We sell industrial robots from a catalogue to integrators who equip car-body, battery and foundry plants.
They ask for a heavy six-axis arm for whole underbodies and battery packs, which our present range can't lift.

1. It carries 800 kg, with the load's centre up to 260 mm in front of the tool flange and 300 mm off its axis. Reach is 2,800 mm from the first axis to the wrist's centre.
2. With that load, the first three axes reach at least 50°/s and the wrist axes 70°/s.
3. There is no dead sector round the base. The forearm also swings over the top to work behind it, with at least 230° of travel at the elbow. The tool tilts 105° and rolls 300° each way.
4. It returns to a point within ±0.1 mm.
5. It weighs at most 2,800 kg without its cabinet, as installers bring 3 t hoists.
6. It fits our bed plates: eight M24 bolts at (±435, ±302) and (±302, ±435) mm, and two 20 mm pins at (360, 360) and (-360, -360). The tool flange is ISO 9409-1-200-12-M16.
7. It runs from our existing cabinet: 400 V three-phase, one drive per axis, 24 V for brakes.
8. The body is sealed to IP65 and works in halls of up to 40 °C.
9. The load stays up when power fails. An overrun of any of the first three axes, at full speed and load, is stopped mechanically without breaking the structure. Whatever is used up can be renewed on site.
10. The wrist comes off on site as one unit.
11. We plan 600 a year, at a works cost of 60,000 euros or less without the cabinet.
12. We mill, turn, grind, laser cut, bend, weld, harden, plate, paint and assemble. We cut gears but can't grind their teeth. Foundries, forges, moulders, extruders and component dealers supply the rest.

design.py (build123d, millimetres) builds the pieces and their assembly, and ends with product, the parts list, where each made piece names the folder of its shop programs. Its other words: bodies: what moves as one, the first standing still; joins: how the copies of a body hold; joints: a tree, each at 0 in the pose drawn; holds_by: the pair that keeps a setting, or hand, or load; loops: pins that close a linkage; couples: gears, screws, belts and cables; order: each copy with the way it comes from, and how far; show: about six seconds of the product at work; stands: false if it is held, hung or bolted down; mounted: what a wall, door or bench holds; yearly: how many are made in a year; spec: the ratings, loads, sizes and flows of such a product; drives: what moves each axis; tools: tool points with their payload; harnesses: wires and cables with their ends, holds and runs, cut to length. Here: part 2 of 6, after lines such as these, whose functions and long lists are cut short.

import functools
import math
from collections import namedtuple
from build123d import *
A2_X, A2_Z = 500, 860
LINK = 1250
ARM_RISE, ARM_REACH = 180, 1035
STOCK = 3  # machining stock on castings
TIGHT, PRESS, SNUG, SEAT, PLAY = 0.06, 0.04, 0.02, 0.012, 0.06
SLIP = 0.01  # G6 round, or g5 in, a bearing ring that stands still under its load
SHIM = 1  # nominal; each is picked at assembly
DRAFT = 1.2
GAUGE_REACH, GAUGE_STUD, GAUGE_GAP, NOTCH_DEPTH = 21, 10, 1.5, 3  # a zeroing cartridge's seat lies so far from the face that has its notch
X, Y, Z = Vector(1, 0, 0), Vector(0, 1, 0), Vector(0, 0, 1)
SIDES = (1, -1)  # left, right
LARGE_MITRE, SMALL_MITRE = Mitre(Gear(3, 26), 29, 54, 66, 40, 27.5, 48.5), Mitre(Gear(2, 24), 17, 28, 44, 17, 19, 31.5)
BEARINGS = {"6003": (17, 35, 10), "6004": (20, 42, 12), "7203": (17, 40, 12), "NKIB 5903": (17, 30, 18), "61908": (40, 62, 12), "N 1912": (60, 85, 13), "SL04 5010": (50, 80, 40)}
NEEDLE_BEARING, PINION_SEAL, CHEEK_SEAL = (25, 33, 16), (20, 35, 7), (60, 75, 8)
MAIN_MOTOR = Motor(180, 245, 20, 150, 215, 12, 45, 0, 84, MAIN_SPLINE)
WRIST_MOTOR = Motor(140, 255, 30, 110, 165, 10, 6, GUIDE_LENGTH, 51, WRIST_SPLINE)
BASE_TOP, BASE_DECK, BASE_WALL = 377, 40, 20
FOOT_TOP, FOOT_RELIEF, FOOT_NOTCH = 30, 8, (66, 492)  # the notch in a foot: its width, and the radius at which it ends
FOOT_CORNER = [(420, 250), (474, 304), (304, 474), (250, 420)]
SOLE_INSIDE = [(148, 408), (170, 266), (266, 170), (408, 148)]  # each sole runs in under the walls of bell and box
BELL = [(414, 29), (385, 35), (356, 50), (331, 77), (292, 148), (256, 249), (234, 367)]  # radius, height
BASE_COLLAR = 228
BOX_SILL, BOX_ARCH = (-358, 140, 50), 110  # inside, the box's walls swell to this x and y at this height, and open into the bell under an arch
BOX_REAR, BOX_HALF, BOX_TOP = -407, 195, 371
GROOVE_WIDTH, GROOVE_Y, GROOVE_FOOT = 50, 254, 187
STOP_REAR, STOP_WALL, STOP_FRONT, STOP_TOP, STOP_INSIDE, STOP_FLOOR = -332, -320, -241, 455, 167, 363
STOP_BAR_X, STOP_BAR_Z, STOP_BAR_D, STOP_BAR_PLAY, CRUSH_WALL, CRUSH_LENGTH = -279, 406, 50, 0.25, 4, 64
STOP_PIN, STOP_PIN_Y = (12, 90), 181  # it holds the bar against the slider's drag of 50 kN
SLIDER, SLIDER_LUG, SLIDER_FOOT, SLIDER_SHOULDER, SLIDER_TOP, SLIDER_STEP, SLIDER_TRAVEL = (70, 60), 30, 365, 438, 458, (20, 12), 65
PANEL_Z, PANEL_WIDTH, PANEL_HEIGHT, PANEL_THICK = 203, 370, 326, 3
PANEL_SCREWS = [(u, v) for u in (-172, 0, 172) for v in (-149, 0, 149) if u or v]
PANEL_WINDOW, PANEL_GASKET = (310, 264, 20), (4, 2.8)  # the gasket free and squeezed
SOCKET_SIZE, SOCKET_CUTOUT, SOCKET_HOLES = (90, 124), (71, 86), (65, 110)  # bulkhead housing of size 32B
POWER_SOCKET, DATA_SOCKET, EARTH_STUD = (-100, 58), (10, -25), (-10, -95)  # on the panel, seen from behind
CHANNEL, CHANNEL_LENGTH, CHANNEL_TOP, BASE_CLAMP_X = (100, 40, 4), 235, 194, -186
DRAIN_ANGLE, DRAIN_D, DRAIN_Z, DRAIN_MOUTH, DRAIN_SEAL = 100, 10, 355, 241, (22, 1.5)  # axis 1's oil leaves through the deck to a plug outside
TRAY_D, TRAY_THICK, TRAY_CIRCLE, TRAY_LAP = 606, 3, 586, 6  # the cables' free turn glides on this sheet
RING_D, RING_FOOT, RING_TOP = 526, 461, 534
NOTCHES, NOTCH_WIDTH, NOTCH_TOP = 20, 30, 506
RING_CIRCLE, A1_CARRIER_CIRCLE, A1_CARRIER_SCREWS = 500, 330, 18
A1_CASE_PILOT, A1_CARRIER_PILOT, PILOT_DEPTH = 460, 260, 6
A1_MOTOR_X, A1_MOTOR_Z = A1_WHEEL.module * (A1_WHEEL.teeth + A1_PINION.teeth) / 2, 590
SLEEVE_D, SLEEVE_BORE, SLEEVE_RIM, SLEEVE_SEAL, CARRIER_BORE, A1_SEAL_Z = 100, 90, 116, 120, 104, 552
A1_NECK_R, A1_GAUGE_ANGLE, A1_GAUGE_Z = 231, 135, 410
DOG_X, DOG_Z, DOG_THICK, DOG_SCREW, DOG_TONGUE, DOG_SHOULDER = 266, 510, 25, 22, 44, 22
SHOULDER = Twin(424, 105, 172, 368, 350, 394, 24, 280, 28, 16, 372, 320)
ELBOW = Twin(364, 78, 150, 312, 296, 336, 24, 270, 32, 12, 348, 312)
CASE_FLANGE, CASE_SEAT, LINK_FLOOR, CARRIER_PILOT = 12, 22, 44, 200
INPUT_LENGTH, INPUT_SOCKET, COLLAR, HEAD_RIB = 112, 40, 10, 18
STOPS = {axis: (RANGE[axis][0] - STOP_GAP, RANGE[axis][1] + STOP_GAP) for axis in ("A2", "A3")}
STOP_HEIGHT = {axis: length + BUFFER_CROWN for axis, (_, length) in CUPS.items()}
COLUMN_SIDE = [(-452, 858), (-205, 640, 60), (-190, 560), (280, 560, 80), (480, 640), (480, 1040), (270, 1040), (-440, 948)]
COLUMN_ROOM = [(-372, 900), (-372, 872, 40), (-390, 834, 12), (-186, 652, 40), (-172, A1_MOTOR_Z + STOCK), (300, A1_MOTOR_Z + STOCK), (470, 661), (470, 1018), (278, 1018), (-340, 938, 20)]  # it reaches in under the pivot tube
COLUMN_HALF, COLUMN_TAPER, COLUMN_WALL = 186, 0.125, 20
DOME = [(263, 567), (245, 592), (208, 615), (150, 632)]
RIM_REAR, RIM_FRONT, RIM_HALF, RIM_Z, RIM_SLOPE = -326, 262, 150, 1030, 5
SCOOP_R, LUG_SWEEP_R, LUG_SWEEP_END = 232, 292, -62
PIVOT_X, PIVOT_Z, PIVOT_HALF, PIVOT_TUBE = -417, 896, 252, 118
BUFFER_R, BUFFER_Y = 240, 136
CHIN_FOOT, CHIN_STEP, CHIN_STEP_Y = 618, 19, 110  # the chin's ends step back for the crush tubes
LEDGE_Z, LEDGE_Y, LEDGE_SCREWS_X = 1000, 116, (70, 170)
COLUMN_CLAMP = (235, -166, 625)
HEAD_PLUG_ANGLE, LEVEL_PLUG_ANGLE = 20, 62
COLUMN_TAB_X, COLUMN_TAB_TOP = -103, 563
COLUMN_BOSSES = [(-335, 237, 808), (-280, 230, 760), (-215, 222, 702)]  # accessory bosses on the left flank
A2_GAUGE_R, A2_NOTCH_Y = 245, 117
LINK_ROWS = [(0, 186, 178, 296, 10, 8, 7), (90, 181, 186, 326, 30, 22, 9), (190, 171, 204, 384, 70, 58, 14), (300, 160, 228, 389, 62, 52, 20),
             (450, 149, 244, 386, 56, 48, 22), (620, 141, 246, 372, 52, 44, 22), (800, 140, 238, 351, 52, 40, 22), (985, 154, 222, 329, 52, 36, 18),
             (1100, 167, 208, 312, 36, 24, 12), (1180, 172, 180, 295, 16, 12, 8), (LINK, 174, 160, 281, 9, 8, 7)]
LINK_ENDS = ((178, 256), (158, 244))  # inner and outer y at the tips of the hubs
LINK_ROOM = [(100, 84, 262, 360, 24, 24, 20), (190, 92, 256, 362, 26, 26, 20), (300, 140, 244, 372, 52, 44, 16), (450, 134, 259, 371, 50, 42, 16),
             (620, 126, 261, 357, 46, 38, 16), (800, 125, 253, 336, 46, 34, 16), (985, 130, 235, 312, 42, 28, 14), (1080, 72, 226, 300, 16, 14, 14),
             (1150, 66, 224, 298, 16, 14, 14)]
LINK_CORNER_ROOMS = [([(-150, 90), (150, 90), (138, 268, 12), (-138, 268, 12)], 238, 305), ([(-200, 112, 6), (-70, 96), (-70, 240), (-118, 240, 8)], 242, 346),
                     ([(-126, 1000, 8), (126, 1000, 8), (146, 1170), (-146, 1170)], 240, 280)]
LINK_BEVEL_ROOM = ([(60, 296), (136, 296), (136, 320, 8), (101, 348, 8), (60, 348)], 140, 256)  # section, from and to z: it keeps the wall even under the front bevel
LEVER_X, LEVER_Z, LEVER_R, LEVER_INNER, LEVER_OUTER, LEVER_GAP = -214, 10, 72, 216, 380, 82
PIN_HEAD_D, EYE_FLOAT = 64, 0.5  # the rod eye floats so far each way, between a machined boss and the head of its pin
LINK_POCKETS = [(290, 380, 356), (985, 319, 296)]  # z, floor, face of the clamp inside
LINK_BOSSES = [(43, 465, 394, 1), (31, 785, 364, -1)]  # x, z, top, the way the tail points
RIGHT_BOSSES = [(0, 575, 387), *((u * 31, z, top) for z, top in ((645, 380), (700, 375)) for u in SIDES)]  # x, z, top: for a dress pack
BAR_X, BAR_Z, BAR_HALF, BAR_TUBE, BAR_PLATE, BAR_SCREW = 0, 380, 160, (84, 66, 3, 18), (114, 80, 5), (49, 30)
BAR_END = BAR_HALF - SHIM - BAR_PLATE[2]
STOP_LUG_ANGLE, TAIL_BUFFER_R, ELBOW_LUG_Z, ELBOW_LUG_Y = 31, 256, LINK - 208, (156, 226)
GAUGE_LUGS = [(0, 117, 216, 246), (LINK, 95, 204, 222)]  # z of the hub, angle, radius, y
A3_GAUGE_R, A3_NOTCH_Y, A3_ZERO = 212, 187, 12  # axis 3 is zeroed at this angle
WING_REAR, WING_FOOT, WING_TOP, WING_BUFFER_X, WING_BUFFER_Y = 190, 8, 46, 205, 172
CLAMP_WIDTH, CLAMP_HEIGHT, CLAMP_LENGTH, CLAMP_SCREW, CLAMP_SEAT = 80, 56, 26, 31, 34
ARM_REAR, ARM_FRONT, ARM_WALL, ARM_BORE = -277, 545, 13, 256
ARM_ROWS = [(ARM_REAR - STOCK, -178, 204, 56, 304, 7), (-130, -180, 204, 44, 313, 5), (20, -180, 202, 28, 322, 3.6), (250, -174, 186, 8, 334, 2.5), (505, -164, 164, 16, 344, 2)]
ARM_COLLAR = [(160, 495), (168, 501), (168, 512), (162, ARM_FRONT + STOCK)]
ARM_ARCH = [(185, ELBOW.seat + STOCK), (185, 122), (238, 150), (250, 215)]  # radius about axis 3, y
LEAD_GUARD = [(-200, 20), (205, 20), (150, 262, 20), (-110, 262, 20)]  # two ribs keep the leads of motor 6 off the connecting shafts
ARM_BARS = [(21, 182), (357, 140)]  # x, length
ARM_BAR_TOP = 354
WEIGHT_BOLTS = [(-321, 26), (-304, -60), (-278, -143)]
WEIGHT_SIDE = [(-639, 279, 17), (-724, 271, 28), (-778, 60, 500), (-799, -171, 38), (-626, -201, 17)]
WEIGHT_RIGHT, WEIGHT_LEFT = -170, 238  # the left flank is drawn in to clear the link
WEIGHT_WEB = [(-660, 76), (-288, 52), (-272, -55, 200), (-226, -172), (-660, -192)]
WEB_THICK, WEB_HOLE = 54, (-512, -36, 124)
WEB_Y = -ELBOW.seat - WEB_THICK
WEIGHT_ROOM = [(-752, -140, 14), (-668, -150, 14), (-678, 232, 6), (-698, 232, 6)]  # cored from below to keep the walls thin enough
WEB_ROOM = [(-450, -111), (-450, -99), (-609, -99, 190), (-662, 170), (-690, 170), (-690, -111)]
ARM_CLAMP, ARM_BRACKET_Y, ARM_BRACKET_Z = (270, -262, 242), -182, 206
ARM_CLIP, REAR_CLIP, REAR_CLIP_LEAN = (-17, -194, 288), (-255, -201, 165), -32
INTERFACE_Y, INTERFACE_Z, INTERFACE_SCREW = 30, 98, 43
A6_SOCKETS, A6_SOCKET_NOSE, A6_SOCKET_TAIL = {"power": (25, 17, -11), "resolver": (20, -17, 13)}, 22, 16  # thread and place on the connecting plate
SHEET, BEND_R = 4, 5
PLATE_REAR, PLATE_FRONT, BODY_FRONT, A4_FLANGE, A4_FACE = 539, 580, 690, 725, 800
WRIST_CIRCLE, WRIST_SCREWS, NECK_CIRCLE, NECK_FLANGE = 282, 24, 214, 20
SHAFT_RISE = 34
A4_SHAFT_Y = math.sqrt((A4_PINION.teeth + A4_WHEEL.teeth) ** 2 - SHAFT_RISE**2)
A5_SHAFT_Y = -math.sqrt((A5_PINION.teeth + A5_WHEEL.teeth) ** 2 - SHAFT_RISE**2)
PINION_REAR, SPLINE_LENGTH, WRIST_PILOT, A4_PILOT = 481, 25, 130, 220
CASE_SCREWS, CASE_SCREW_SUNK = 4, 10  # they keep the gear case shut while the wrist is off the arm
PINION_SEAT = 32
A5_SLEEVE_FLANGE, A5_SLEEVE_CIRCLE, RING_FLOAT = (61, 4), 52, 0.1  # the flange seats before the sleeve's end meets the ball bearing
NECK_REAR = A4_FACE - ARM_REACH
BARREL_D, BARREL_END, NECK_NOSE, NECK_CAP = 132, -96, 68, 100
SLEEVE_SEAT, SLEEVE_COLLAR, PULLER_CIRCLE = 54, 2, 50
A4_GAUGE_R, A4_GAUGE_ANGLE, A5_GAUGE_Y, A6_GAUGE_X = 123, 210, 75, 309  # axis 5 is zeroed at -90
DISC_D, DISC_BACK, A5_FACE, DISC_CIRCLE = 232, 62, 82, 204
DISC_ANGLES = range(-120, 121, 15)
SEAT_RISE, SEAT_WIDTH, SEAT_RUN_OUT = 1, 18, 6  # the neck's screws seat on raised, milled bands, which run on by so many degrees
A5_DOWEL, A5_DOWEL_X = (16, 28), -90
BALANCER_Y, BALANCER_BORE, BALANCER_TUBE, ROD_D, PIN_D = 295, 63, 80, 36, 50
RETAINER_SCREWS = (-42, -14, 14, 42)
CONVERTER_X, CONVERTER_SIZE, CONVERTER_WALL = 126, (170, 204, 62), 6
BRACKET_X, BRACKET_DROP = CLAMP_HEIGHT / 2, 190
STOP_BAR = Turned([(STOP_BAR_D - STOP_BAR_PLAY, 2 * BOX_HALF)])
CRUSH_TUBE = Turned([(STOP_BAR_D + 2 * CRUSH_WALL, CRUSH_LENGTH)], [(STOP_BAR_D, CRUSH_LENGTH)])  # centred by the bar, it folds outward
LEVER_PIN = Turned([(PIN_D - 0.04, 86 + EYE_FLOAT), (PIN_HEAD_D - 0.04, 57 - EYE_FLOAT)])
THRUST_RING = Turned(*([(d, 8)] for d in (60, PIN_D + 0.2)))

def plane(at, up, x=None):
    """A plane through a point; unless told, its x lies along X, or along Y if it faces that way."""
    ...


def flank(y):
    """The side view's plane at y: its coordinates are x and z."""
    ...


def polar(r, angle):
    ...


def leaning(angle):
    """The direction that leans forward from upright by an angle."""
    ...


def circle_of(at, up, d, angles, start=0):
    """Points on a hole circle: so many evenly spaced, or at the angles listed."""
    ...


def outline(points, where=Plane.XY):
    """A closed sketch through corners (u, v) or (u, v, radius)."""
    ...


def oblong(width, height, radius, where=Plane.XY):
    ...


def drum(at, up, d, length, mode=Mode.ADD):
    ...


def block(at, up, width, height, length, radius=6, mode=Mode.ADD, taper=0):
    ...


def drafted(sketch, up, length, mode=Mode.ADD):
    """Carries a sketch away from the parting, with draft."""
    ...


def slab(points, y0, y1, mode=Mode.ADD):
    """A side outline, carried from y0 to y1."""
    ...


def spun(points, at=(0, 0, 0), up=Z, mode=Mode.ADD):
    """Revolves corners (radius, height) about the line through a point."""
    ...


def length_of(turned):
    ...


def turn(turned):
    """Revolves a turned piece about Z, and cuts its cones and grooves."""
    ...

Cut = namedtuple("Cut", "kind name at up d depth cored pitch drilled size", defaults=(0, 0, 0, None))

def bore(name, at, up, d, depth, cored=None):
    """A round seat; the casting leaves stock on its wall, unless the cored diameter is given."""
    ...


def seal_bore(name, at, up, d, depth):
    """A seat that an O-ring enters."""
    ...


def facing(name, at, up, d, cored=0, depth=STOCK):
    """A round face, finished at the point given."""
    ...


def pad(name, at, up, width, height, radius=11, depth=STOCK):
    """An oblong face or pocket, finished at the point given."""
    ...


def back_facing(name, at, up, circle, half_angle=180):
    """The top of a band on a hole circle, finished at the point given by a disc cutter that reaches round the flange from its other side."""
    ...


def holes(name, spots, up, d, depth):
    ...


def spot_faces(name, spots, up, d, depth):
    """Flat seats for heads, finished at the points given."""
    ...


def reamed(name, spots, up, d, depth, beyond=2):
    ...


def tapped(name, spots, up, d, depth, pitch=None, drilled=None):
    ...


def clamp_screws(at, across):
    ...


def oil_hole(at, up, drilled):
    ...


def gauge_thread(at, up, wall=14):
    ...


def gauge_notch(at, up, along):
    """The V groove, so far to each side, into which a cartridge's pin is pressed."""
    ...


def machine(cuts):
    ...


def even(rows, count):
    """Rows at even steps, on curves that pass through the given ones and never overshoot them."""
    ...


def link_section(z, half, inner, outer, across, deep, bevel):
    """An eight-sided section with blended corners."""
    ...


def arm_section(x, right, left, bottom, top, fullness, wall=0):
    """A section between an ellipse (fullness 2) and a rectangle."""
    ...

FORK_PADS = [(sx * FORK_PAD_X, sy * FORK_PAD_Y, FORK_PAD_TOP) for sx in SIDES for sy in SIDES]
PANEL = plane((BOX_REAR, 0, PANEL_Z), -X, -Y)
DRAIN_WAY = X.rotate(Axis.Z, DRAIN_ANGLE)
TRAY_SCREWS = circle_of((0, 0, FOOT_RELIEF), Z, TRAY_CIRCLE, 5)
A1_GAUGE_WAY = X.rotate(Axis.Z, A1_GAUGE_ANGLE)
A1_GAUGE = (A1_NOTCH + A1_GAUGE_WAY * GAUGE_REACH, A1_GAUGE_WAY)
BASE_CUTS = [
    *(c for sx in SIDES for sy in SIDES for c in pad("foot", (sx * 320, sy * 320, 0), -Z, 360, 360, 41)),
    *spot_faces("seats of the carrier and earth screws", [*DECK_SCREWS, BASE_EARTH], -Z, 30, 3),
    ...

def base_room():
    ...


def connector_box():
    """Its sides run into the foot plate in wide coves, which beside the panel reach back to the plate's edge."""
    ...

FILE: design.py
@functools.cache
def base_casting():
    with BuildPart() as base:
        plate = [Vector(*p).rotate(Axis.Z, 90 * q) for q in range(4) for p in FOOT_CORNER]
        parting = outline([(p.X, p.Y, 10) for p in plate], Plane.XY.offset(FOOT_RELIEF))
        drafted(parting, Z, FOOT_TOP - FOOT_RELIEF)
        with BuildSketch(Plane.XY.offset(FOOT_RELIEF)):
            with PolarLocations(0, 4):
                add(outline([(*p, 10) for p in FOOT_CORNER] + [(*p, 30) for p in SOLE_INSIDE]))
            with PolarLocations(FOOT_NOTCH[1] + 50, 4, 45):
                RectangleRounded(100, FOOT_NOTCH[0], 20, mode=Mode.SUBTRACT)
        extrude(amount=FOOT_RELIEF + STOCK, dir=-Z)
        with BuildSketch(Plane.XZ):
            with BuildLine():
                Spline(BELL)
                Polyline(BELL[-1], (BASE_COLLAR + 0.5, BELL[-1][1] + 1), (BASE_COLLAR, BASE_TOP + STOCK), (0, BASE_TOP + STOCK), (0, BELL[0][1]), BELL[0])
            make_face()
        revolve(axis=Axis.Z)
        add(connector_box())
        guard = [(STOP_FRONT, BOX_HALF, 4), (STOP_FRONT, STOP_INSIDE, 4), (STOP_WALL, STOP_INSIDE, 3)]
        guard = [(STOP_REAR, BOX_HALF, 6), *guard, *((x, -y, r) for x, y, r in guard[::-1]), (STOP_REAR, -BOX_HALF, 6)]
        drafted(outline(guard[::-1], Plane.XY.offset(BOX_TOP)), Z, STOP_TOP - BOX_TOP)
        drafted(oblong(STOP_FRONT - STOP_WALL + 1, 2 * STOP_INSIDE - 1, 3, plane(((STOP_FRONT + STOP_WALL) / 2 + 1, 0, BOX_TOP), Z)), -Z, BOX_TOP - STOP_FLOOR, Mode.SUBTRACT)
        drafted(oblong(24, 34, 6, plane(DRAIN_WAY * (DRAIN_MOUTH - 11.2) + Z * 300, Z, DRAIN_WAY)), Z, BOX_TOP - 300)
        drafted(oblong(13.6, 26, 3, plane(A1_GAUGE[0] - A1_GAUGE_WAY * 6 + Z * (BOX_TOP - A1_GAUGE_Z), Z, A1_GAUGE_WAY)), Z, A1_GAUGE_Z + 12 - BOX_TOP)
        for x, y, top in FORK_PADS:
            block((x, y - math.copysign(8, y), FOOT_TOP - 2), Z, 78, 74, top - FOOT_TOP + 2, 9, taper=3)
        for s in SIDES:
            groove = extrude(oblong(GROOVE_WIDTH + 6, 116, 27, plane((0, s * (GROOVE_Y + 30), GROOVE_FOOT + 200), -Z)), 200, taper=DRAFT, mode=Mode.PRIVATE).solid()
            add(groove.fillet(20, groove.edges().group_by(Axis.Z)[0]), mode=Mode.SUBTRACT)
        add(base_room(), mode=Mode.SUBTRACT)
        drum((0, 0, BASE_TOP - BASE_DECK - 1), Z, SLEEVE_BORE + 4, 50, Mode.SUBTRACT)
        block(PANEL.origin - X * 10, X, *PANEL_WINDOW[:2], 50, PANEL_WINDOW[2], Mode.SUBTRACT)
    return base.part


def make_base():
    with BuildPart() as base:
        add(base_casting())
        machine(BASE_CUTS)
    return base.part


def make_socket_panel():
    with BuildPart() as panel:
        with BuildSketch():
            RectangleRounded(PANEL_WIDTH, PANEL_HEIGHT, 8)
            with Locations(PANEL_SCREWS):
                Circle(3.3, mode=Mode.SUBTRACT)
            with Locations(POWER_SOCKET):
                RectangleRounded(*SOCKET_CUTOUT, 3, mode=Mode.SUBTRACT)
                with GridLocations(*SOCKET_HOLES, 2, 2):
                    Circle(2.75, mode=Mode.SUBTRACT)
            with Locations(DATA_SOCKET):
                Circle(10.2, mode=Mode.SUBTRACT)
            with Locations(EARTH_STUD):
                Circle(4.25, mode=Mode.SUBTRACT)
        extrude(amount=PANEL_THICK)
    return panel.part


CHANNEL_CUTS = holes("clamp screws", clamp_screws((0, 0, BASE_CLAMP_X - BOX_REAR + PANEL_GASKET[1]), X), -Y, 9, CHANNEL[2] + 1)


def make_clamp_channel():
    width, height, wall = CHANNEL
    with BuildPart() as channel:
        with BuildSketch():
            Rectangle(width, height, align=(Align.CENTER, Align.MIN))
            with Locations((0, wall)):
                Rectangle(width - 2 * wall, height, align=(Align.CENTER, Align.MIN), mode=Mode.SUBTRACT)
        extrude(amount=CHANNEL_LENGTH)
        machine(CHANNEL_CUTS)
    return channel.part


def make_panel_gasket():
    with BuildPart() as gasket:
        with BuildSketch():
            RectangleRounded(PANEL_WIDTH, PANEL_HEIGHT, 8)
            RectangleRounded(*PANEL_WINDOW, mode=Mode.SUBTRACT)
            with Locations(PANEL_SCREWS):
                Circle(3.3, mode=Mode.SUBTRACT)
        extrude(amount=PANEL_GASKET[0])
    return gasket.part


def make_cable_tray():
    with BuildPart() as tray:
        with BuildSketch():
            Circle(TRAY_D / 2)
            RectangleRounded(TRAY_LAP - BOX_SILL[0], 2 * (BOX_SILL[1] + TRAY_LAP), 6, align=(Align.MAX, Align.CENTER))
            with Locations([(p.X, p.Y) for p in TRAY_SCREWS]):
                Circle(2.25, mode=Mode.SUBTRACT)
        extrude(amount=TRAY_THICK)
    return tray.part


STOP_BAR_CUTS = holes("pin hole", [(STOP_BAR_D / 2, 0, BOX_HALF + STOP_PIN_Y)], X, STOP_PIN[0] + 0.5, STOP_BAR_D)


def make_stop_bar():
    with BuildPart() as bar:
        turn(STOP_BAR)
        machine(STOP_BAR_CUTS)
    return bar.part


def make_crush_tube(turned=CRUSH_TUBE):
    with BuildPart() as tube:
        turn(turned)
    return tube.part


SLIDER_CUTS = [
    *bore("guide bore", (0, SLIDER[1] / 2, 0), Y, STOP_BAR_D, SLIDER[1] + 0.5, 0),
    *(c for s in SIDES for c in pad("flank of the lug", (0, s * (SLIDER_LUG / 2 + 11), SLIDER_SHOULDER - STOP_BAR_Z), Z, SLIDER[0] + 30, 22, depth=SLIDER_TOP - SLIDER_SHOULDER)),
    *pad("step under the ring screws", (SLIDER[0] / 2, 0, SLIDER_TOP - STOP_BAR_Z - SLIDER_STEP[1]), Z, 2 * SLIDER_STEP[0], SLIDER[1] + 30, depth=SLIDER_STEP[1]),
]


def make_stop_slider():
    with BuildPart() as slider:
        block((0, 0, SLIDER_FOOT - STOP_BAR_Z), Z, *SLIDER, SLIDER_TOP - SLIDER_FOOT, 2)
        machine(SLIDER_CUTS)
    return slider.part


DOG_SEATS = [(s * DOG_SCREW, 0, DOG_THICK - 16) for s in SIDES]
DOG_CUTS = holes("screw holes", [(x, y, DOG_THICK) for x, y, _ in DOG_SEATS], Z, 17, DOG_THICK) + spot_faces("counterbores", DOG_SEATS, Z, 26, 16)


def make_stop_dog():
    half = [(50, 26, 4), (50, -DOG_SHOULDER, 4), (DOG_TONGUE / 2, -DOG_SHOULDER, 6), (DOG_TONGUE / 2, -70, 4)]
    with BuildPart() as dog:
        extrude(outline(half + [(-u, v, r) for u, v, r in half[::-1]]), DOG_THICK, dir=Z)
        machine(DOG_CUTS)
    return dog.part


# ================================================================ column
A2_AT = Vector(A2_X, 0, A2_Z)
BUFFER_ANGLE = STOPS["A2"][1] + STOP_LUG_ANGLE
BUFFER_WAY = leaning(BUFFER_ANGLE - 90)
BUFFER_SEATS = [A2_AT + leaning(BUFFER_ANGLE) * BUFFER_R - BUFFER_WAY * STOP_HEIGHT["A2"] + Y * s * BUFFER_Y for s in SIDES]
HEAD_PLUG = A2_AT + leaning(HEAD_PLUG_ANGLE) * (SHOULDER.head_d / 2 + 12)

LEDGE_SCREWS = [(x, s * LEDGE_Y, LEDGE_Z) for x in LEDGE_SCREWS_X for s in SIDES]
A2_GAUGE = (A2_AT + Vector(0, A2_NOTCH_Y - GAUGE_REACH, A2_GAUGE_R), -Y)
# place, way out, length of the hole: filler and drain of axis 2, filler of axis 1, oil level of axis 2
COLUMN_PLUGS = [(HEAD_PLUG, leaning(HEAD_PLUG_ANGLE), 74), (Vector(A2_X, 0, 618), -Z, 92), (Vector(-RING_D / 2, 0, 551), -X, 42),
                (A2_AT + leaning(LEVEL_PLUG_ANGLE) * SHOULDER.head_d / 2, leaning(LEVEL_PLUG_ANGLE), 62)]


def motor_screws(motor, at, up):
    return circle_of(at, up, motor.circle, 4, 45)


def case_screws(twin, centre, s, rise=0):
    return circle_of(Vector(centre) + Y * s * (twin.seat + rise), Y * s, twin.case_circle, twin.case_screws, 7.5)


def core_head(twin, centre):
    """Cores a head out for its reducers, leaving a ring rib between them."""
    r = twin.pilot / 2 - STOCK
    half = [(r - HEAD_RIB, 6), (r, 7), (r, twin.seat + 15), (0, twin.seat + 15)]
    spun([(u, -v) for u, v in half[::-1]] + half, centre, Y, Mode.SUBTRACT)


def head_cuts(twin, centre):
    """The seats of a pair of reducers, on both sides of a head."""
    cuts = []
    for s in SIDES:
        at = Vector(centre) + Y * s * twin.seat
        cuts += facing("reducer face", at, Y * s, twin.head_d + 4, twin.pilot - 10) + seal_bore("reducer seat", at, Y * s, twin.pilot, CASE_SEAT)
        cuts += tapped("case threads", case_screws(twin, centre, s), Y * s, 12, 26)
    return cuts


COLUMN_CUTS = [
    *facing("ring face", (0, 0, RING_TOP), -Z, RING_D + 14, 380),
    *bore("case pilot", (0, 0, RING_TOP), -Z, A1_CASE_PILOT, PILOT_DEPTH),
    *bore("seal seat", (0, 0, A1_SEAL_Z), -Z, SLEEVE_SEAL, 12, SLEEVE_D + 4),
    *tapped("ring threads", circle_of((0, 0, RING_TOP), Z, RING_CIRCLE, NOTCHES, 9), -Z, 12, 20),
    *pad("motor face", (A1_MOTOR_X, 0, A1_MOTOR_Z), Z, 196, 187, 26),
    *facing("V-ring face", (0, 0, A1_MOTOR_Z), Z, SLEEVE_SEAL, SLEEVE_D),
    *bore("motor pilot", (A1_MOTOR_X, 0, A1_MOTOR_Z), Z, MAIN_MOTOR.pilot, 8),
    *tapped("motor threads", motor_screws(MAIN_MOTOR, (A1_MOTOR_X, 0, A1_MOTOR_Z), Z), Z, 12, 18),
    *(c for s in SIDES for c in pad("ledge", (120, s * 111, LEDGE_Z), Z, 160, 34)),
    *tapped("ledge threads", LEDGE_SCREWS, Z, 8, 18),
    *gauge_thread(*A2_GAUGE),
    *head_cuts(SHOULDER, A2_AT),
    *(c for s in SIDES for c in facing("pivot face", (PIVOT_X, s * PIVOT_HALF, PIVOT_Z), Y * s, PIVOT_TUBE + 8)),
    *(c for s in SIDES for c in bore("pin seat", (PIVOT_X, s * PIVOT_HALF, PIVOT_Z), Y * s, PIN_D, 72)),
    *tapped("clamp threads", clamp_screws(COLUMN_CLAMP, Z), -Y, 8, 16),
    *tapped("accessory threads", COLUMN_BOSSES, Y, 8, 12),
    *tapped("crush tube threads", BUFFER_SEATS, BUFFER_WAY, 8, 14),
    *(c for plug in COLUMN_PLUGS for c in oil_hole(*plug)),
]


def column_plan(inset):
    half = lambda x: COLUMN_HALF - COLUMN_TAPER * x - inset
    return outline([(-500, -half(-500)), (500, -half(500)), (500, half(500)), (-500, half(-500))], Plane.XY.offset(500))


def scoop(grow):
    """Clears both flanks of the column for the reducers and for the links' stop lugs."""
    reach = [A2_AT + leaning(a) * 500 for a in (LUG_SWEEP_END - grow / 5, 0, 60, 120)]
    with BuildSketch() as sweep:
        add(outline([(A2_X, A2_Z), *((p.X, p.Z) for p in reach)][::-1]))
        with Locations((A2_X, A2_Z)):
            Circle(LUG_SWEEP_R + grow, mode=Mode.INTERSECT)
            Circle(SCOOP_R + grow)
    for s in SIDES:
        extrude(flank(s * (SHOULDER.seat - 3 - grow)) * sweep.sketch, 200, dir=Y * s, mode=Mode.SUBTRACT)


@functools.cache
def column_casting():
    rim_x, rim_length = (RIM_REAR + RIM_FRONT) / 2, RIM_FRONT - RIM_REAR
    with BuildPart() as room:
        slab(COLUMN_ROOM, -260, 260)
        extrude(column_plan(COLUMN_WALL), 600, dir=Z, mode=Mode.INTERSECT)
        block((rim_x + 2, 0, 900), Z, rim_length - 28, 2 * RIM_HALF - 36, 250, 30)
        scoop(16)
        drum(A2_AT - Y * 150, Y, SHOULDER.head_d - 4, 300, Mode.SUBTRACT)
        slab([(380, 646), (578, 646, 8), (578, 740), (380, 740)], -66, 66)
        drum(A2_AT - Y * 150, Y, SHOULDER.head_d - 24, 300, Mode.SUBTRACT)
        drum(COLUMN_PLUGS[1][0], Z, 40, 60, Mode.SUBTRACT)
        block((A1_MOTOR_X, 0, 700), Z, 200, 191, 400, 28)  # the motor is lowered through here
        for s in SIDES:
            block((120, s * 150, LEDGE_Z + STOCK), -Z, 136, 100, 34, 10, Mode.SUBTRACT)
    with BuildPart() as column:
        slab(COLUMN_SIDE, -260, 260)
        extrude(column_plan(0), 600, dir=Z, mode=Mode.INTERSECT)
        fillet([e for e in column.edges() if abs(e.center().Y) > 100 and e.center().Z > 565 and -430 < e.center().X < 470], 18)
        extrude(oblong(2 * RIM_HALF, rim_length, 44, plane((rim_x, 0, RIM_Z), leaning(-RIM_SLOPE))), 70, dir=-leaning(-RIM_SLOPE))
        scoop(0)
        spun([(0, RING_TOP - STOCK), (RING_D / 2, RING_TOP - STOCK), (*DOME[0], 12), (*DOME[1], 70), (*DOME[2], 150), DOME[3], (0, DOME[3][1])])
        drum(A2_AT - Y * (SHOULDER.seat + STOCK), Y, SHOULDER.head_d, 2 * (SHOULDER.seat + STOCK))
        drum((PIVOT_X, -PIVOT_HALF - STOCK, PIVOT_Z), Y, PIVOT_TUBE, 2 * (PIVOT_HALF + STOCK))
        # the chin carries both crush tubes with their buffers
        for rise, edges, half in ((0, (-28, 24), BUFFER_Y + 28), (CHIN_STEP, (-24, 26), CHIN_STEP_Y)):
            inner, outer = (BUFFER_SEATS[0] + BUFFER_WAY * rise + leaning(BUFFER_ANGLE) * r for r in edges)
            slab([(inner.X, inner.Z), (outer.X, outer.Z, 3), (612, CHIN_FOOT, 6), (440, 622), (440, 640), (550, 642, 180)], -half, half)
        slab([(inner.X, inner.Z), (600, 700), (440, 670), (440, 630), (600, 634)], 6 - SHOULDER.seat, SHOULDER.seat - 6)
        spun([(0, -30), (36, -30), (28, 0, 4), (0, 0)], HEAD_PLUG, leaning(HEAD_PLUG_ANGLE))
        drum(COLUMN_PLUGS[1][0], Z, 36, 12)
        for at in COLUMN_BOSSES:
            spun([(0, -14), (15, -14), (12, 0, 2), (0, 0)], at, Y)
        block(COLUMN_CLAMP, Y, 36, CLAMP_WIDTH + 6, 28)
        block(A2_GAUGE[0] - Z * 16, Y, 34, 62, SHOULDER.seat + STOCK - A2_GAUGE[0].Y, 12)
        for s in SIDES:
            block((COLUMN_TAB_X, s * 255, COLUMN_TAB_TOP), -Z, 70, 90, 10, 10)
        add(room.part, mode=Mode.SUBTRACT)
        drum((0, 0, A1_SEAL_Z), -Z, A1_CASE_PILOT - 2 * STOCK, 30, Mode.SUBTRACT)
        spun([(168, 551), (224, 551), (222, 562), (172, 562)], mode=Mode.SUBTRACT)
        drum((0, 0, 540), Z, SLEEVE_D + 4, 60, Mode.SUBTRACT)
        drum((A1_MOTOR_X, 0, 540), Z, MAIN_MOTOR.pilot - 2 * STOCK, 60, Mode.SUBTRACT)
        core_head(SHOULDER, A2_AT)
        drum((PIVOT_X, -260, PIVOT_Z), Y, PIN_D - 2 * STOCK, 520, Mode.SUBTRACT)
        block((-365, 0, 745), leaning(41), 120, 140, 70, 10, Mode.SUBTRACT)  # rear window
        block((122, -220, 636), Y, 170, 56, 110, 27, Mode.SUBTRACT)  # cable way
        for s in SIDES:  # drains at the level of the motor face
            drum((A1_MOTOR_X, s * (MAIN_MOTOR.side / 2 + 1), A1_MOTOR_Z + 6), Y * s, 14, 140, Mode.SUBTRACT)
    return column.part


def make_column():
    with BuildPart() as column:
        add(column_casting())
        machine(COLUMN_CUTS)
    return column.part


# ================================================================ link halves
HUBS = ((SHOULDER, 0), (ELBOW, LINK))
GAUGE_SEATS = [(Vector(0, y, z) + leaning(angle) * r, leaning(angle)) for z, angle, r, y in GAUGE_LUGS]
A2_NOTCH = Vector(0, A2_NOTCH_Y, A2_GAUGE_R)
A3_GAUGE = (Vector(0, A3_NOTCH_Y + GAUGE_REACH, LINK) + GAUGE_SEATS[1][1] * A3_GAUGE_R, Y)
THRUST_Y = BALANCER_Y - BEARINGS["SL04 5010"][2] / 2 - length_of(THRUST_RING) - EYE_FLOAT
TAIL_ANGLE = LUG_SWEEP_END - STOPS["A2"][0]
TAIL_WAY = leaning(TAIL_ANGLE - 90)
TAIL_SEAT = leaning(TAIL_ANGLE) * TAIL_BUFFER_R - TAIL_WAY * STOP_HEIGHT["A2"]
BACK_STOP, FRONT_STOP = STOPS["A3"]


def back_lug(along=0, behind=0):
    """A point of the lug that stops axis 3 swung over backward, from the middle of its seat."""
    return Vector(WING_BUFFER_X + along, 0, WING_TOP + STOP_HEIGHT["A3"] + behind).rotate(Axis.Y, BACK_STOP) + Z * LINK


def front_lug(along=0):
    """A point of the seat that stops axis 3 folded forward, from its middle."""
    return Vector(WING_BUFFER_X + along, 0, WING_FOOT - STOP_HEIGHT["A3"]).rotate(Axis.Y, FRONT_STOP) + Z * LINK


def link_stops(s):
    """Axis, seat and direction of the crush tubes that stop axis 2 leaning back, and axis 3 at both ends. Each stands square to the face that meets it."""
    wing = Y * s * WING_BUFFER_Y
    return [("A2", TAIL_SEAT + Y * s * BUFFER_Y, TAIL_WAY), ("A3", front_lug() + wing, leaning(FRONT_STOP)), ("A3", back_lug() + wing, -leaning(BACK_STOP))]


def carrier_screws(twin, z, s, rise):
    return circle_of((0, s * (twin.face + rise), z), Y * s, twin.circle, twin.screws)


def bar_screws(y):
    return [(BAR_X + u * BAR_SCREW[0], y, BAR_Z + v * BAR_SCREW[1]) for u in SIDES for v in SIDES]


def link_cuts(s):
    """The machining of the left (1) or right (-1) half. Only the left one has motor seats."""
    out, cuts = Y * s, []
    for twin, z in HUBS:
        seat, floor = (0, s * twin.face, z), (0, s * (twin.face + LINK_FLOOR), z)
        cuts += facing("carrier face", seat, -out, twin.hub_d, CARRIER_PILOT - 20) + bore("carrier pilot", seat, -out, CARRIER_PILOT, PILOT_DEPTH)
        cuts += holes("carrier screws", carrier_screws(twin, z, s, 0), -out, twin.screw + 1.5, LINK_FLOOR + STOCK + 1)
        cuts += facing("recess floor", floor, out, twin.recess_d - 6)
        if s > 0:
            cuts += bore("motor pilot", floor, out, MAIN_MOTOR.pilot, 8, 70) + tapped("motor threads", motor_screws(MAIN_MOTOR, floor, out), out, 12, 18)
    pin = Vector(LEVER_X, s * LEVER_OUTER, LEVER_Z)
    cuts += pad("crossbar face", (BAR_X, s * BAR_HALF, BAR_Z), -out, BAR_PLATE[0] + 20, BAR_PLATE[1] + 20) + tapped("crossbar threads", bar_screws(s * BAR_HALF), -out, 6, 14)
    boss = Vector(LEVER_X, s * THRUST_Y, LEVER_Z)
    cuts += facing("retainer seat", pin, out, 108, PIN_D - 10) + holes("pin hole", [boss + out * STOCK], out, PIN_D - 0.6, THRUST_Y - LEVER_INNER + 5)
    cuts += bore("pin head seat", pin, out, PIN_HEAD_D, LEVER_OUTER - BALANCER_Y - LEVER_GAP / 2 + STOCK) + facing("thrust face", boss, out, PIN_HEAD_D - 1, PIN_D - 6)
    cuts += bore("pin seat", boss + out * STOCK, out, PIN_D, THRUST_Y + STOCK - LEVER_OUTER + length_of(LEVER_PIN) + 1, PIN_D - 0.6)
    cuts += tapped("retainer threads", [pin + leaning(30) * r for r in RETAINER_SCREWS[::3]], out, 8, 18)
    for z, floor, inside in LINK_POCKETS:
        cuts += holes("clamp screws", clamp_screws((0, s * floor, z), X), out, 9, floor - inside + 1)
        cuts += holes("drain holes", clamp_screws((0, s * 215, z), X), -out, 9, 36)
    cuts += tapped("accessory threads", [(u * x, s * top, z) for x, z, top, _ in LINK_BOSSES for u in SIDES], out, 8, 10)
    for _, at, up in link_stops(s):
        cuts += tapped("crush tube threads", [at], up, 8, 14)
    if s > 0:
        cuts += facing("notch face", A2_NOTCH, -Y, 44) + gauge_notch(A2_NOTCH, -Y, Z * 6) + gauge_thread(*A3_GAUGE)
    else:
        cuts += tapped("accessory threads", [(x, -top, z) for x, z, top in RIGHT_BOSSES], out, 8, 10)
    return cuts


@functools.cache
def link_body():
    """The left half as cast, before its motor holes."""
    rows = list(LINK_ROWS)
    for way, row, (inner, outer) in ((-1, LINK_ROWS[0], LINK_ENDS[0]), (1, LINK_ROWS[-1], LINK_ENDS[1])):
        for angle in range(12, 85, 12):
            half, rise = polar(1, angle)
            rows.append((row[0] + way * row[1] * rise, row[1] * half, row[2] + (inner - row[2]) * rise, row[3] + (outer - row[3]) * rise, 3 + 6 * half, 8, 7))
    bottom, top = (Vector(LEVER_X, LEVER_Z) + Vector(*polar(LEVER_R, a)) for a in (270, 146))
    lug = [(p.X, p.Z) for p in (*(leaning(STOP_LUG_ANGLE) * r for r in (218, 272)), *(TAIL_SEAT + leaning(TAIL_ANGLE) * r for r in (23, -28)))]
    with BuildPart() as room:
        for corners, inner, outer in LINK_CORNER_ROOMS:
            slab(corners, inner, outer)
        corners, low, high = LINK_BEVEL_ROOM
        extrude(outline(corners, Plane.XY.offset(low)), high - low, dir=Z)
        for twin, z in HUBS:
            drum((0, twin.face, z), Y, twin.recess_d + 36, 250, Mode.SUBTRACT)
        loft([link_section(*row) for row in even(LINK_ROOM, 20)])
        for z, _, inside in LINK_POCKETS:
            block((0, inside, z), Y, 170, 70, 50, 10, Mode.SUBTRACT)
        block((BAR_X, BAR_HALF - 10, BAR_Z), Y, 74, 54, 130, 20)
    with BuildPart() as link:
        loft([link_section(*row) for row in even(sorted(rows), 52)])
        for twin, z in HUBS:
            drum((0, twin.face - STOCK, z), Y, twin.hub_d - 8, 72)
        # the forked lever of the balancer
        with BuildSketch(flank(LEVER_INNER)):
            with BuildLine():
                Polyline(bottom, (-120, bottom.Y), (-40, 120), (-40, 215), (-120, 310))
                Spline((-120, 310), (-176, 196), top, tangents=((-0.3, -1), polar(1, 236)))
                RadiusArc(top, bottom, -LEVER_R)
            make_face()
        extrude(amount=LEVER_OUTER + 2 - LEVER_INNER, dir=Y)
        slab([(-330, 150), (-190, 78, 20), (-140, 60), (-60, -60), (40, -230), (-330, -230)], BALANCER_Y - LEVER_GAP / 2, BALANCER_Y + LEVER_GAP / 2, Mode.SUBTRACT)
        spun([(0, -22), (PIN_HEAD_D / 2 - 1, -22), (PIN_HEAD_D / 2 - 2, STOCK), (0, STOCK)], (LEVER_X, THRUST_Y, LEVER_Z), Y)
        block((BAR_X, BAR_HALF - STOCK, BAR_Z), Y, BAR_PLATE[0] + 4, BAR_PLATE[1] + 4, 92, 8)
        slab([lug[0], (*lug[1], 6), (40, 284, 120), (*lug[2], 6), (*lug[3], 6), (30, 228, 150)], 118, 232)  # stop lug of axis 2
        slab([*((p.X, p.Z, 4) for p in map(front_lug, (-20, 24))), (-70, ELBOW_LUG_Z - 10, 8), (-95, ELBOW_LUG_Z + 40, 6)], *ELBOW_LUG_Y)  # stop lugs of axis 3
        slab([(p.X, p.Z, 3) for p in (back_lug(*corner) for corner in ((-62, 0), (18, 0), (2, 34), (-92, 44)))], *ELBOW_LUG_Y)
        extrude(oblong(62, 24, 12, plane(A3_GAUGE[0] - GAUGE_SEATS[1][1] * 20, Y, GAUGE_SEATS[1][1])), 12, dir=-Y)
        for at, up in GAUGE_SEATS:
            extrude(oblong(26, 44, 6, plane(at - up * 40, up)), 40, taper=6)
        for x, z, top, way in LINK_BOSSES:
            for u in SIDES:
                tail = Vector(-u * way * 0.25, 0, way).normalized()
                extrude(oblong(76, 22, 11, plane(Vector(u * x, top, z) + tail * 27, Y, tail)), 24, dir=-Y)
        for z, floor, _ in LINK_POCKETS:
            block((0, floor, z), Y, 140, 52, 30, 5, Mode.SUBTRACT)
        for twin, z in HUBS:
            drum((0, twin.face + LINK_FLOOR + STOCK, z), Y, twin.recess_d, 220, Mode.SUBTRACT)
            drum((0, twin.face + 10, z), -Y, CARRIER_PILOT - 2 * STOCK, 20, Mode.SUBTRACT)
        drum((LEVER_X, LEVER_INNER - 1, LEVER_Z), Y, PIN_D - 2 * STOCK, 180, Mode.SUBTRACT)
        drum((LEVER_X, BALANCER_Y, LEVER_Z), Y, PIN_HEAD_D - 2 * STOCK, 100, Mode.SUBTRACT)
        add(room.part, mode=Mode.SUBTRACT)
    return link.part


def link_casting(s):
    with BuildPart() as link:
        add(link_body())
        if s > 0:
            for twin, z in HUBS:
                drum((0, twin.face, z), Y, 70, 60, Mode.SUBTRACT)
            drum(A2_NOTCH - Y * STOCK, Y, 26, 10)
        else:
            for x, z, top in RIGHT_BOSSES:
                block((x, top, z - 7), -Y, 22, 36, 18, 11)
            mirror(about=Plane.XZ, mode=Mode.REPLACE)
    return link.part


def make_left_link():
    with BuildPart() as link:
        add(link_casting(1))
        machine(link_cuts(1))
    return link.part


def make_right_link():
    with BuildPart() as link:
        add(link_casting(-1))
        machine(link_cuts(-1))
    return link.part


def make_crossbar():
    width, height, wall, radius = BAR_TUBE
    with BuildPart() as bar:
        with BuildSketch():
            RectangleRounded(width, height, radius)
            RectangleRounded(width - 2 * wall, height - 2 * wall, radius - wall, mode=Mode.SUBTRACT)
        extrude(amount=BAR_END, both=True)
    return bar.part


def crossbar_flange():
    with BuildSketch() as flange:
        RectangleRounded(*BAR_PLATE[:2], 6)
        RectangleRounded(74, 54, 20, mode=Mode.SUBTRACT)
        with GridLocations(2 * BAR_SCREW[0], 2 * BAR_SCREW[1], 2, 2):
            Circle(3.5, mode=Mode.SUBTRACT)
    return flange.sketch


def make_crossbar_plate():
    with BuildPart() as plate:
        extrude(crossbar_flange(), BAR_PLATE[2])
    return plate.part


def make_crossbar_shim():
    with BuildPart() as shim:
        extrude(crossbar_flange(), SHIM)
    return shim.part


# ================================================================ arm
REAR_MOTORS = {"A4": Vector(ARM_REAR, A4_SHAFT_Y, ARM_RISE + SHAFT_RISE), "A5": Vector(ARM_REAR, A5_SHAFT_Y, ARM_RISE + SHAFT_RISE)}
ARM_MOUTH = Vector(ARM_FRONT, 0, ARM_RISE)
INTERFACE_AT = Vector(ARM_REAR, INTERFACE_Y, INTERFACE_Z)
ARM_BRACKET_SCREWS = [(ARM_CLAMP[0] + s * 20, ARM_BRACKET_Y, ARM_BRACKET_Z) for s in SIDES]
ARM_CLIP_SEAT, REAR_CLIP_SEAT = Vector(ARM_CLIP) + Y * 26, Vector(REAR_CLIP) + Y * 19
LUG_PLUG = Vector(0, 0, -ELBOW.head_d / 2 - 4)
ARM_PAD = (390, -176, 156)
A3_NOTCH_WAY = leaning(GAUGE_LUGS[1][1] - A3_ZERO)
A3_NOTCH = A3_NOTCH_WAY * A3_GAUGE_R + Y * A3_NOTCH_Y
ARM_CUTS = [
    *head_cuts(ELBOW, (0, 0, 0)),
    *pad("counterweight face", (-291, -ELBOW.seat, -69), -Y, 150, 240),
    *tapped("counterweight threads", [(x, -ELBOW.seat, z) for x, z in WEIGHT_BOLTS], -Y, 20, 38),
    *tapped("bracket threads", ARM_BRACKET_SCREWS, -Y, 8, 14),
    *tapped("clip and accessory threads", [ARM_CLIP_SEAT, REAR_CLIP_SEAT, *(Vector(ARM_PAD) + X * s * 12 for s in SIDES)], -Y, 8, 12),
    *tapped("thread under the collar", [(506, 0, ARM_RISE - ARM_COLLAR[1][0])], -Z, 8, 10),
    *facing("notch face", A3_NOTCH, Y, 70),
    *gauge_notch(A3_NOTCH, Y, A3_NOTCH_WAY * 6),
    *facing("wrist face", ARM_MOUTH, X, 340, ARM_BORE - 10),
    *bore("wrist pilot", ARM_MOUTH, X, ARM_BORE, 48),
    *tapped("wrist threads", circle_of(ARM_MOUTH, X, WRIST_CIRCLE, WRIST_SCREWS, 7.5), X, 10, 23),
    *pad("motor face", (ARM_REAR, 13, 196), -X, 440, 284, 26),
    *(c for at in REAR_MOTORS.values() for c in bore("motor pilot", at, -X, WRIST_MOTOR.pilot, 8)),
    *(c for at in REAR_MOTORS.values() for c in tapped("motor threads", motor_screws(WRIST_MOTOR, at, -X), -X, 10, 18)),
    *tapped("connecting plate threads", [INTERFACE_AT + Y * s * INTERFACE_SCREW for s in SIDES], -X, 6, 15),
    *tapped("accessory threads", [(x, s * (length / 2 - 16), ARM_BAR_TOP) for x, length in ARM_BARS for s in SIDES], Z, 10, 14),
    *oil_hole(LUG_PLUG, -Z, 63),
]


def arch(grow):
    """Clears both flanks of the arm for the reducers and the links' hubs."""
    corners = [(r + grow, y - grow) for r, y in ARM_ARCH]
    for s in SIDES:
        spun([(0, corners[0][1]), *corners, (0, corners[-1][1])], up=Y * s, mode=Mode.SUBTRACT)

@functools.cache
def arm_casting():
    lug = ELBOW.seat + STOCK
    with BuildPart() as room:
        loft([arm_section(*row, ARM_WALL) for row in ARM_ROWS])
        slab([(ARM_REAR + 28, 0), (500, 0), (500, 400), (ARM_REAR + 28, 400)], -250, 250, Mode.INTERSECT)
        arch(9)
        slab([(-232, 60), (-140, -62), (110, -105), (220, 12), (330, 40), (330, 100), (-232, 100)], -52, 52)
        drum((0, -100, 0), Y, ELBOW.head_d - 4, 200, Mode.SUBTRACT)
        for s in SIDES:
            block((462, s * 72, 76), -Z, 70, 96, 80, 14, Mode.SUBTRACT)
            slab(LEAD_GUARD, s * 52, s * 60, Mode.SUBTRACT)
    with BuildPart() as arm:
        loft([arm_section(*row) for row in ARM_ROWS])
        spun([(0, ARM_COLLAR[0][1]), *ARM_COLLAR, (0, ARM_COLLAR[-1][1])], (0, 0, ARM_RISE), X)
        slab([(112, -138), (235, -8, 220), (420, 34), (420, 100), (-262, 100), (-262, 50), (-150, -95)], 4 - ELBOW.seat, ELBOW.seat - 4)
        slab([(-100, 50), (-352, 50, 16), (-336, -70, 200), (-304, -174, 22), (-240, -174, 30), (-100, -120)], -lug, -24)  # rib for the counterweight
        arch(0)
        drum((0, -lug, 0), Y, ELBOW.head_d, 2 * lug)
        for s in SIDES:  # stop wings
            extrude(outline([(WING_REAR, s * 60), (WING_REAR, s * 190, 8), (236, s * 190, 24), (290, s * 60)], Plane.XY.offset(WING_FOOT)), WING_TOP - WING_FOOT, dir=Z)
        for x, length in ARM_BARS:
            block((x, 0, ARM_BAR_TOP), -Z, 30, length, 49, 5)
        block((ARM_CLAMP[0], ARM_BRACKET_Y, ARM_BRACKET_Z), Y, 76, 44, 26)
        drum(ARM_CLIP_SEAT, Y, 24, 50)
        drum(REAR_CLIP_SEAT, Y, 24, 12)
        block(ARM_PAD, Y, 46, 22, 18)
        drum(LUG_PLUG, Z, 40, 20)
        add(room.part, mode=Mode.SUBTRACT)
        for s in SIDES:
            block((462, s * 72, 62), -Z, 44, 72, 70, 8, Mode.SUBTRACT)
        drum((490, 0, ARM_RISE), X, ARM_BORE - 2 * STOCK, 70, Mode.SUBTRACT)
        core_head(ELBOW, (0, 0, 0))
        for at in REAR_MOTORS.values():
            drum(at - X * 5, X, 60, 40, Mode.SUBTRACT)
            drum(at - X * 5, X, WRIST_MOTOR.pilot - 2 * STOCK, 20, Mode.SUBTRACT)
        block(INTERFACE_AT - X * 5, X, 70, 56, 40, 14, Mode.SUBTRACT)
    return arm.part


def make_arm():
    with BuildPart() as arm:
        add(arm_casting())
        machine(ARM_CUTS)
    return arm.part


WEIGHT_SEATS = [(x, WEB_Y + 1, z) for x, z in WEIGHT_BOLTS]
WEIGHT_CUTS = [
    *pad("web face", (-290, -ELBOW.seat, -60), Y, 170, 290, 26),
    *holes("bolt holes", [(x, -ELBOW.seat, z) for x, z in WEIGHT_BOLTS], Y, 22, WEB_THICK + 1),
    *spot_faces("washer seats", WEIGHT_SEATS, -Y, 42, 2),
]


@functools.cache
def counterweight_casting():
    face = STOCK - ELBOW.seat
    with BuildPart() as web:
        drafted(outline(WEIGHT_WEB, flank(WEB_Y)), Y, WEIGHT_LEFT - 30 - WEB_Y)
        extrude(outline([(-200, face), (-590, face, 190), (-650, WEIGHT_LEFT), (-200, WEIGHT_LEFT)], Plane.XY.offset(-250)), 400, dir=Z, mode=Mode.SUBTRACT)
        spun([(0, 0), (WEB_HOLE[2] / 2, 0), (WEB_HOLE[2] / 2 + 12, 350), (0, 350)], (WEB_HOLE[0], WEB_Y, WEB_HOLE[1]), Y, Mode.SUBTRACT)
    with BuildPart() as room:
        extrude(outline(WEB_ROOM, Plane.XY.offset(-146)), 165, dir=Z)
        drum((WEB_HOLE[0], WEB_Y, WEB_HOLE[1]), Y, WEB_HOLE[2] + 44, 350, Mode.SUBTRACT)
        slab(WEIGHT_ROOM, WEIGHT_RIGHT + 45, WEIGHT_LEFT - 45)
    with BuildPart() as weight:
        drafted(outline(WEIGHT_SIDE, flank(WEB_Y)), Y, WEIGHT_LEFT - WEB_Y)
        drafted(outline(WEIGHT_SIDE, flank(WEB_Y)), -Y, WEB_Y - WEIGHT_RIGHT)
        fillet([e for f in weight.faces().filter_by(Axis.Y) for e in f.edges()], 7)
        add(web.part)
        add(room.part, mode=Mode.SUBTRACT)
        for y in (-70, 140):
            drum((-710, y, -130), -Z, 40, 90, Mode.SUBTRACT)
    return weight.part


def make_counterweight():
    with BuildPart() as weight:
        add(counterweight_casting())
        machine(WEIGHT_CUTS)
    return weight.part


# An angle of sheet: the shelf lies on z = 0 and runs along +x from the leg's outer face; the leg hangs down.
Angle = namedtuple("Angle", "shelf drop width leg_width shelf_holes leg_holes")
ARM_BRACKET = Angle(ARM_BRACKET_Y - ARM_CLAMP[1] + 16, 50, CLAMP_WIDTH, CLAMP_WIDTH, [(ARM_BRACKET_Y - ARM_CLAMP[1], s * CLAMP_SCREW, 9) for s in SIDES],
                    [(ARM_CLAMP[2] - SHEET - ARM_BRACKET_Z, s * 20, 9) for s in SIDES])
LID_SCREWS, CONVERTER_FEET = ([(sx * x, sy * y) for sx in SIDES for sy in SIDES] for x, y in ((77, 94), (60, 55)))
CONVERTER_BRACKET = Angle(186, BRACKET_DROP + 18, 2 * LEDGE_Y + 20, CLAMP_WIDTH + 10,
                          [(x - BRACKET_X, y, 9) for x, y, _ in LEDGE_SCREWS] + [(CONVERTER_X - BRACKET_X + x, y, 4.5) for x, y in CONVERTER_FEET],
                          [(BRACKET_DROP, s * CLAMP_SCREW, 9) for s in SIDES])


def shelf_corners(angle):
    """The shelf of an angle, from the end of its bend outward."""
    half = [(SHEET + BEND_R, angle.leg_width / 2)]
    if angle.width > angle.leg_width:
        half += [(18, angle.leg_width / 2), (18, angle.width / 2, 6), (162, angle.width / 2, 6), (162, 84, 3), (angle.shelf, 84, 6)]
    else:
        half += [(angle.shelf, angle.width / 2, 6)]
    return [(p[0], -p[1], *p[2:]) for p in half] + half[::-1]


def fold(angle):
    outer = SHEET + BEND_R
    extrude(outline(shelf_corners(angle)), SHEET, dir=Z)
    slab([(0, -angle.drop), (SHEET, -angle.drop), (SHEET, 0, BEND_R), (outer + 1, 0), (outer + 1, SHEET), (0, SHEET, outer)], -angle.leg_width / 2, angle.leg_width / 2)
    for x, y, d in angle.shelf_holes:
        drum((x, y, 0), Z, d, SHEET, Mode.SUBTRACT)
    for drop, y, d in angle.leg_holes:
        drum((0, y, -drop), X, d, SHEET, Mode.SUBTRACT)


def make_conduit_bracket():
    with BuildPart() as bracket:
        fold(ARM_BRACKET)
    return bracket.part


def make_converter_bracket():
    with BuildPart() as bracket:
        fold(CONVERTER_BRACKET)
    return bracket.part


def make_connecting_plate():
    with BuildPart() as plate:
        with BuildSketch():
            RectangleRounded(2 * INTERFACE_SCREW + 22, 72, 8)
            for d, *at in A6_SOCKETS.values():
                with Locations(tuple(at)):
                    Circle(d / 2 + 0.2, mode=Mode.SUBTRACT)
            with GridLocations(2 * INTERFACE_SCREW, 0, 2, 1):
                Circle(3.3, mode=Mode.SUBTRACT)
        extrude(amount=PANEL_THICK)
    return plate.part


# ================================================================ wrist housings
PLATE_THICK, BODY_LENGTH = PLATE_FRONT - ARM_FRONT, BODY_FRONT - PLATE_FRONT
PLATE_SPIGOT = ARM_FRONT - PLATE_REAR
PLATE_HOLE, PLATE_RING, BODY_ROOM, BODY_HOLE = 38, 256, 251, 194
PINION_SPOTS = [(A4_SHAFT_Y, SHAFT_RISE), (A5_SHAFT_Y, SHAFT_RISE)]
DOWELS = [polar(WRIST_CIRCLE / 2 + 3, s * 60) for s in SIDES]
PLATE_SCREWS = circle_of((0, 0, CASE_SCREW_SUNK), Z, WRIST_CIRCLE, CASE_SCREWS, 45)
A5_SLEEVE_SCREWS = circle_of((*PINION_SPOTS[1], PLATE_THICK - A5_SLEEVE_FLANGE[1]), Z, A5_SLEEVE_CIRCLE, 3)
PLATE_CUTS = [
    *facing("front face", (0, 0, PLATE_THICK), Z, 336, 40),
    *bore("tube bearing seat", (0, 0, PLATE_THICK), Z, 62 + SLIP, 13.5),  # this bearing floats
    *(c for x, y in PINION_SPOTS for c in bore("pinion seal seat", (x, y, -PLATE_SPIGOT), -Z, PINION_SEAL[1], 10, 0)),
    *(c for x, y in PINION_SPOTS for c in bore("pinion bearing seat", (x, y, PLATE_THICK), Z, 42 + SLIP, PINION_SEAT, 0)),
    *bore("seat of the sleeve's flange", (*PINION_SPOTS[1], PLATE_THICK), Z, A5_SLEEVE_FLANGE[0] + 0.5, A5_SLEEVE_FLANGE[1], 42),
    *tapped("sleeve threads", A5_SLEEVE_SCREWS, Z, 4, 8),
    Cut("groove", "O-ring groove", Vector(0, 0, PLATE_THICK), Z, PLATE_RING + 8, 2.3, PLATE_RING),
    *holes("wrist screws", circle_of((0, 0, PLATE_THICK), Z, WRIST_CIRCLE, WRIST_SCREWS, 7.5), Z, 11, PLATE_THICK + 1),
    *reamed("dowel holes", [(x, y, PLATE_THICK) for x, y in DOWELS], Z, 8, 10),
    *holes("case screws", [(p.X, p.Y, PLATE_THICK) for p in PLATE_SCREWS], Z, 9, PLATE_THICK + 1),
    *spot_faces("counterbores", PLATE_SCREWS, -Z, 14.5, CASE_SCREW_SUNK),
    *facing("motor face", (0, 0, -PLATE_SPIGOT), -Z, ARM_BORE + 20, 40),
    Cut("spigot", "spigot", Vector(0, 0, -PLATE_SPIGOT), -Z, 340, PLATE_SPIGOT, ARM_BORE - 3 * PLAY),
    *bore("motor pilot", (0, 0, -PLATE_SPIGOT), -Z, WRIST_MOTOR.pilot, 8),
    *tapped("motor threads", motor_screws(WRIST_MOTOR, (0, 0, -PLATE_SPIGOT), Z), -Z, 10, 18),
]


def wrist_plate_casting():
    back, spigot = -PLATE_SPIGOT - STOCK, ARM_BORE / 2 + STOCK
    with BuildPart() as plate:
        spun([(52, back), (spigot, back), (spigot + 1, -STOCK), (161, -STOCK), (159, PLATE_THICK + STOCK), (28, PLATE_THICK + STOCK), (27, 17), (PLATE_HOLE / 2, 17), (PLATE_HOLE / 2, 8), (51, 8, 3)])
    return plate.part


def make_wrist_plate():
    with BuildPart() as plate:
        add(wrist_plate_casting())
        machine(PLATE_CUTS)
    return plate.part


BODY_PLUGS, BODY_FLOOR = [Vector(0, -150, z) for z in (18, 52)], 66
BODY_CUTS = [
    *facing("rear face", (0, 0, 0), -Z, 330, BODY_ROOM - 16),
    *bore("gear room", (0, 0, 0), -Z, BODY_ROOM, BODY_FLOOR - 1),
    *tapped("plate threads", [(p.X, p.Y, 0) for p in PLATE_SCREWS], -Z, 8, 18),
    *tapped("reducer threads", circle_of((0, 0, BODY_LENGTH), Z, WRIST_CIRCLE, CASE_SCREWS), Z, 8, 18),
    *reamed("dowel hole", [(*DOWELS[0], 0)], -Z, 8, 11),
    *pad("dowel slot", (*DOWELS[1], 11), -Z, 8 + PRESS, 11, 4 + PRESS / 2, 11),
    *facing("reducer face", (0, 0, BODY_LENGTH), Z, 320, A4_PILOT - 10),
    *seal_bore("reducer seat", (0, 0, BODY_LENGTH), Z, A4_PILOT, 32),
    *holes("wrist screws", circle_of((0, 0, BODY_LENGTH), Z, WRIST_CIRCLE, WRIST_SCREWS, 7.5), Z, 11, BODY_LENGTH + 0.5),
    *spot_faces("plug seat", BODY_PLUGS, -Y, 26, 8),
    *(c for at in BODY_PLUGS for c in oil_hole(at, -Y, 28)),
]


def wrist_body_casting():
    seat, room = A4_PILOT / 2 - STOCK, BODY_ROOM / 2 - STOCK
    with BuildPart() as body:
        spun([(room, -STOCK), (157, -STOCK), (153, BODY_LENGTH + STOCK), (seat, BODY_LENGTH + STOCK), (seat, BODY_FLOOR + 8), (BODY_HOLE / 2, BODY_FLOOR + 8),
              (BODY_HOLE / 2, BODY_FLOOR), (room, BODY_FLOOR)])
    return body.part


def make_wrist_body():
    with BuildPart() as body:
        add(wrist_body_casting())
        machine(BODY_CUTS)
    return body.part


NECK_SEATS = [
    *back_facing("seats of the axis 4 screws", (NECK_REAR + NECK_FLANGE + SEAT_RISE, 0, 0), X, NECK_CIRCLE),
    *back_facing("seats of the axis 5 screws", (0, DISC_BACK - SEAT_RISE, 0), -Y, DISC_CIRCLE, DISC_ANGLES[-1] + SEAT_RUN_OUT),
]
NECK_SCREWS = circle_of(NECK_SEATS[0].at, X, NECK_CIRCLE, WRIST_SCREWS, 7.5)
DISC_SCREWS = circle_of(NECK_SEATS[1].at, Y, DISC_CIRCLE, DISC_ANGLES)
NECK_PLUG, A4_GAUGE = Vector(-112, 0, 48), (Vector(NECK_REAR + NECK_FLANGE, *polar(A4_GAUGE_R, A4_GAUGE_ANGLE)), X)
TUBE_BEARING_X = -LARGE_MITRE.back - BEARINGS["61908"][2]
NECK_CUTS = [
    *facing("axis 4 face", (NECK_REAR, 0, 0), -X, 272, WRIST_PILOT - 10),
    *bore("axis 4 pilot", (NECK_REAR, 0, 0), -X, WRIST_PILOT, PILOT_DEPTH, WRIST_PILOT - 16),
    *holes("axis 4 screws", [(NECK_REAR, p.Y, p.Z) for p in NECK_SCREWS], -X, 11, NECK_FLANGE + SEAT_RISE + STOCK),
    *facing("nose", (NECK_NOSE, 0, 0), X, 118, NECK_CAP - 10, 18),
    *bore("cap seat", (NECK_NOSE, 0, 0), X, NECK_CAP, 12),
    *bore("tube bearing seat", (-LARGE_MITRE.back + 2, 0, 0), X, 62 - SEAT, 14, 52),
    *facing("axis 5 face", (0, A5_FACE, 0), Y, DISC_D + 10, 90),
    *bore("axis 5 pilot", (0, A5_FACE, 0), Y, WRIST_PILOT, PILOT_DEPTH, 96),
    *holes("axis 5 screws", [(p.X, A5_FACE, p.Z) for p in DISC_SCREWS], Y, 11, A5_FACE - DISC_BACK + SEAT_RISE + STOCK),
    *reamed("dowel hole", [(A5_DOWEL_X, A5_FACE, 0)], Y, A5_DOWEL[0], A5_DOWEL[1] / 2, 1),
    *NECK_SEATS,
    *facing("sleeve face", (0, BARREL_END, 0), -Y, 120, SLEEVE_SEAT - 10),
    *bore("sleeve seat", (0, BARREL_END, 0), -Y, SLEEVE_SEAT, 54),
    *oil_hole(NECK_PLUG, Z, 26),
    *gauge_thread(*A4_GAUGE, NECK_FLANGE),
    *gauge_notch((DISC_D / 2, A5_GAUGE_Y, 0), X, Y * 8),
]
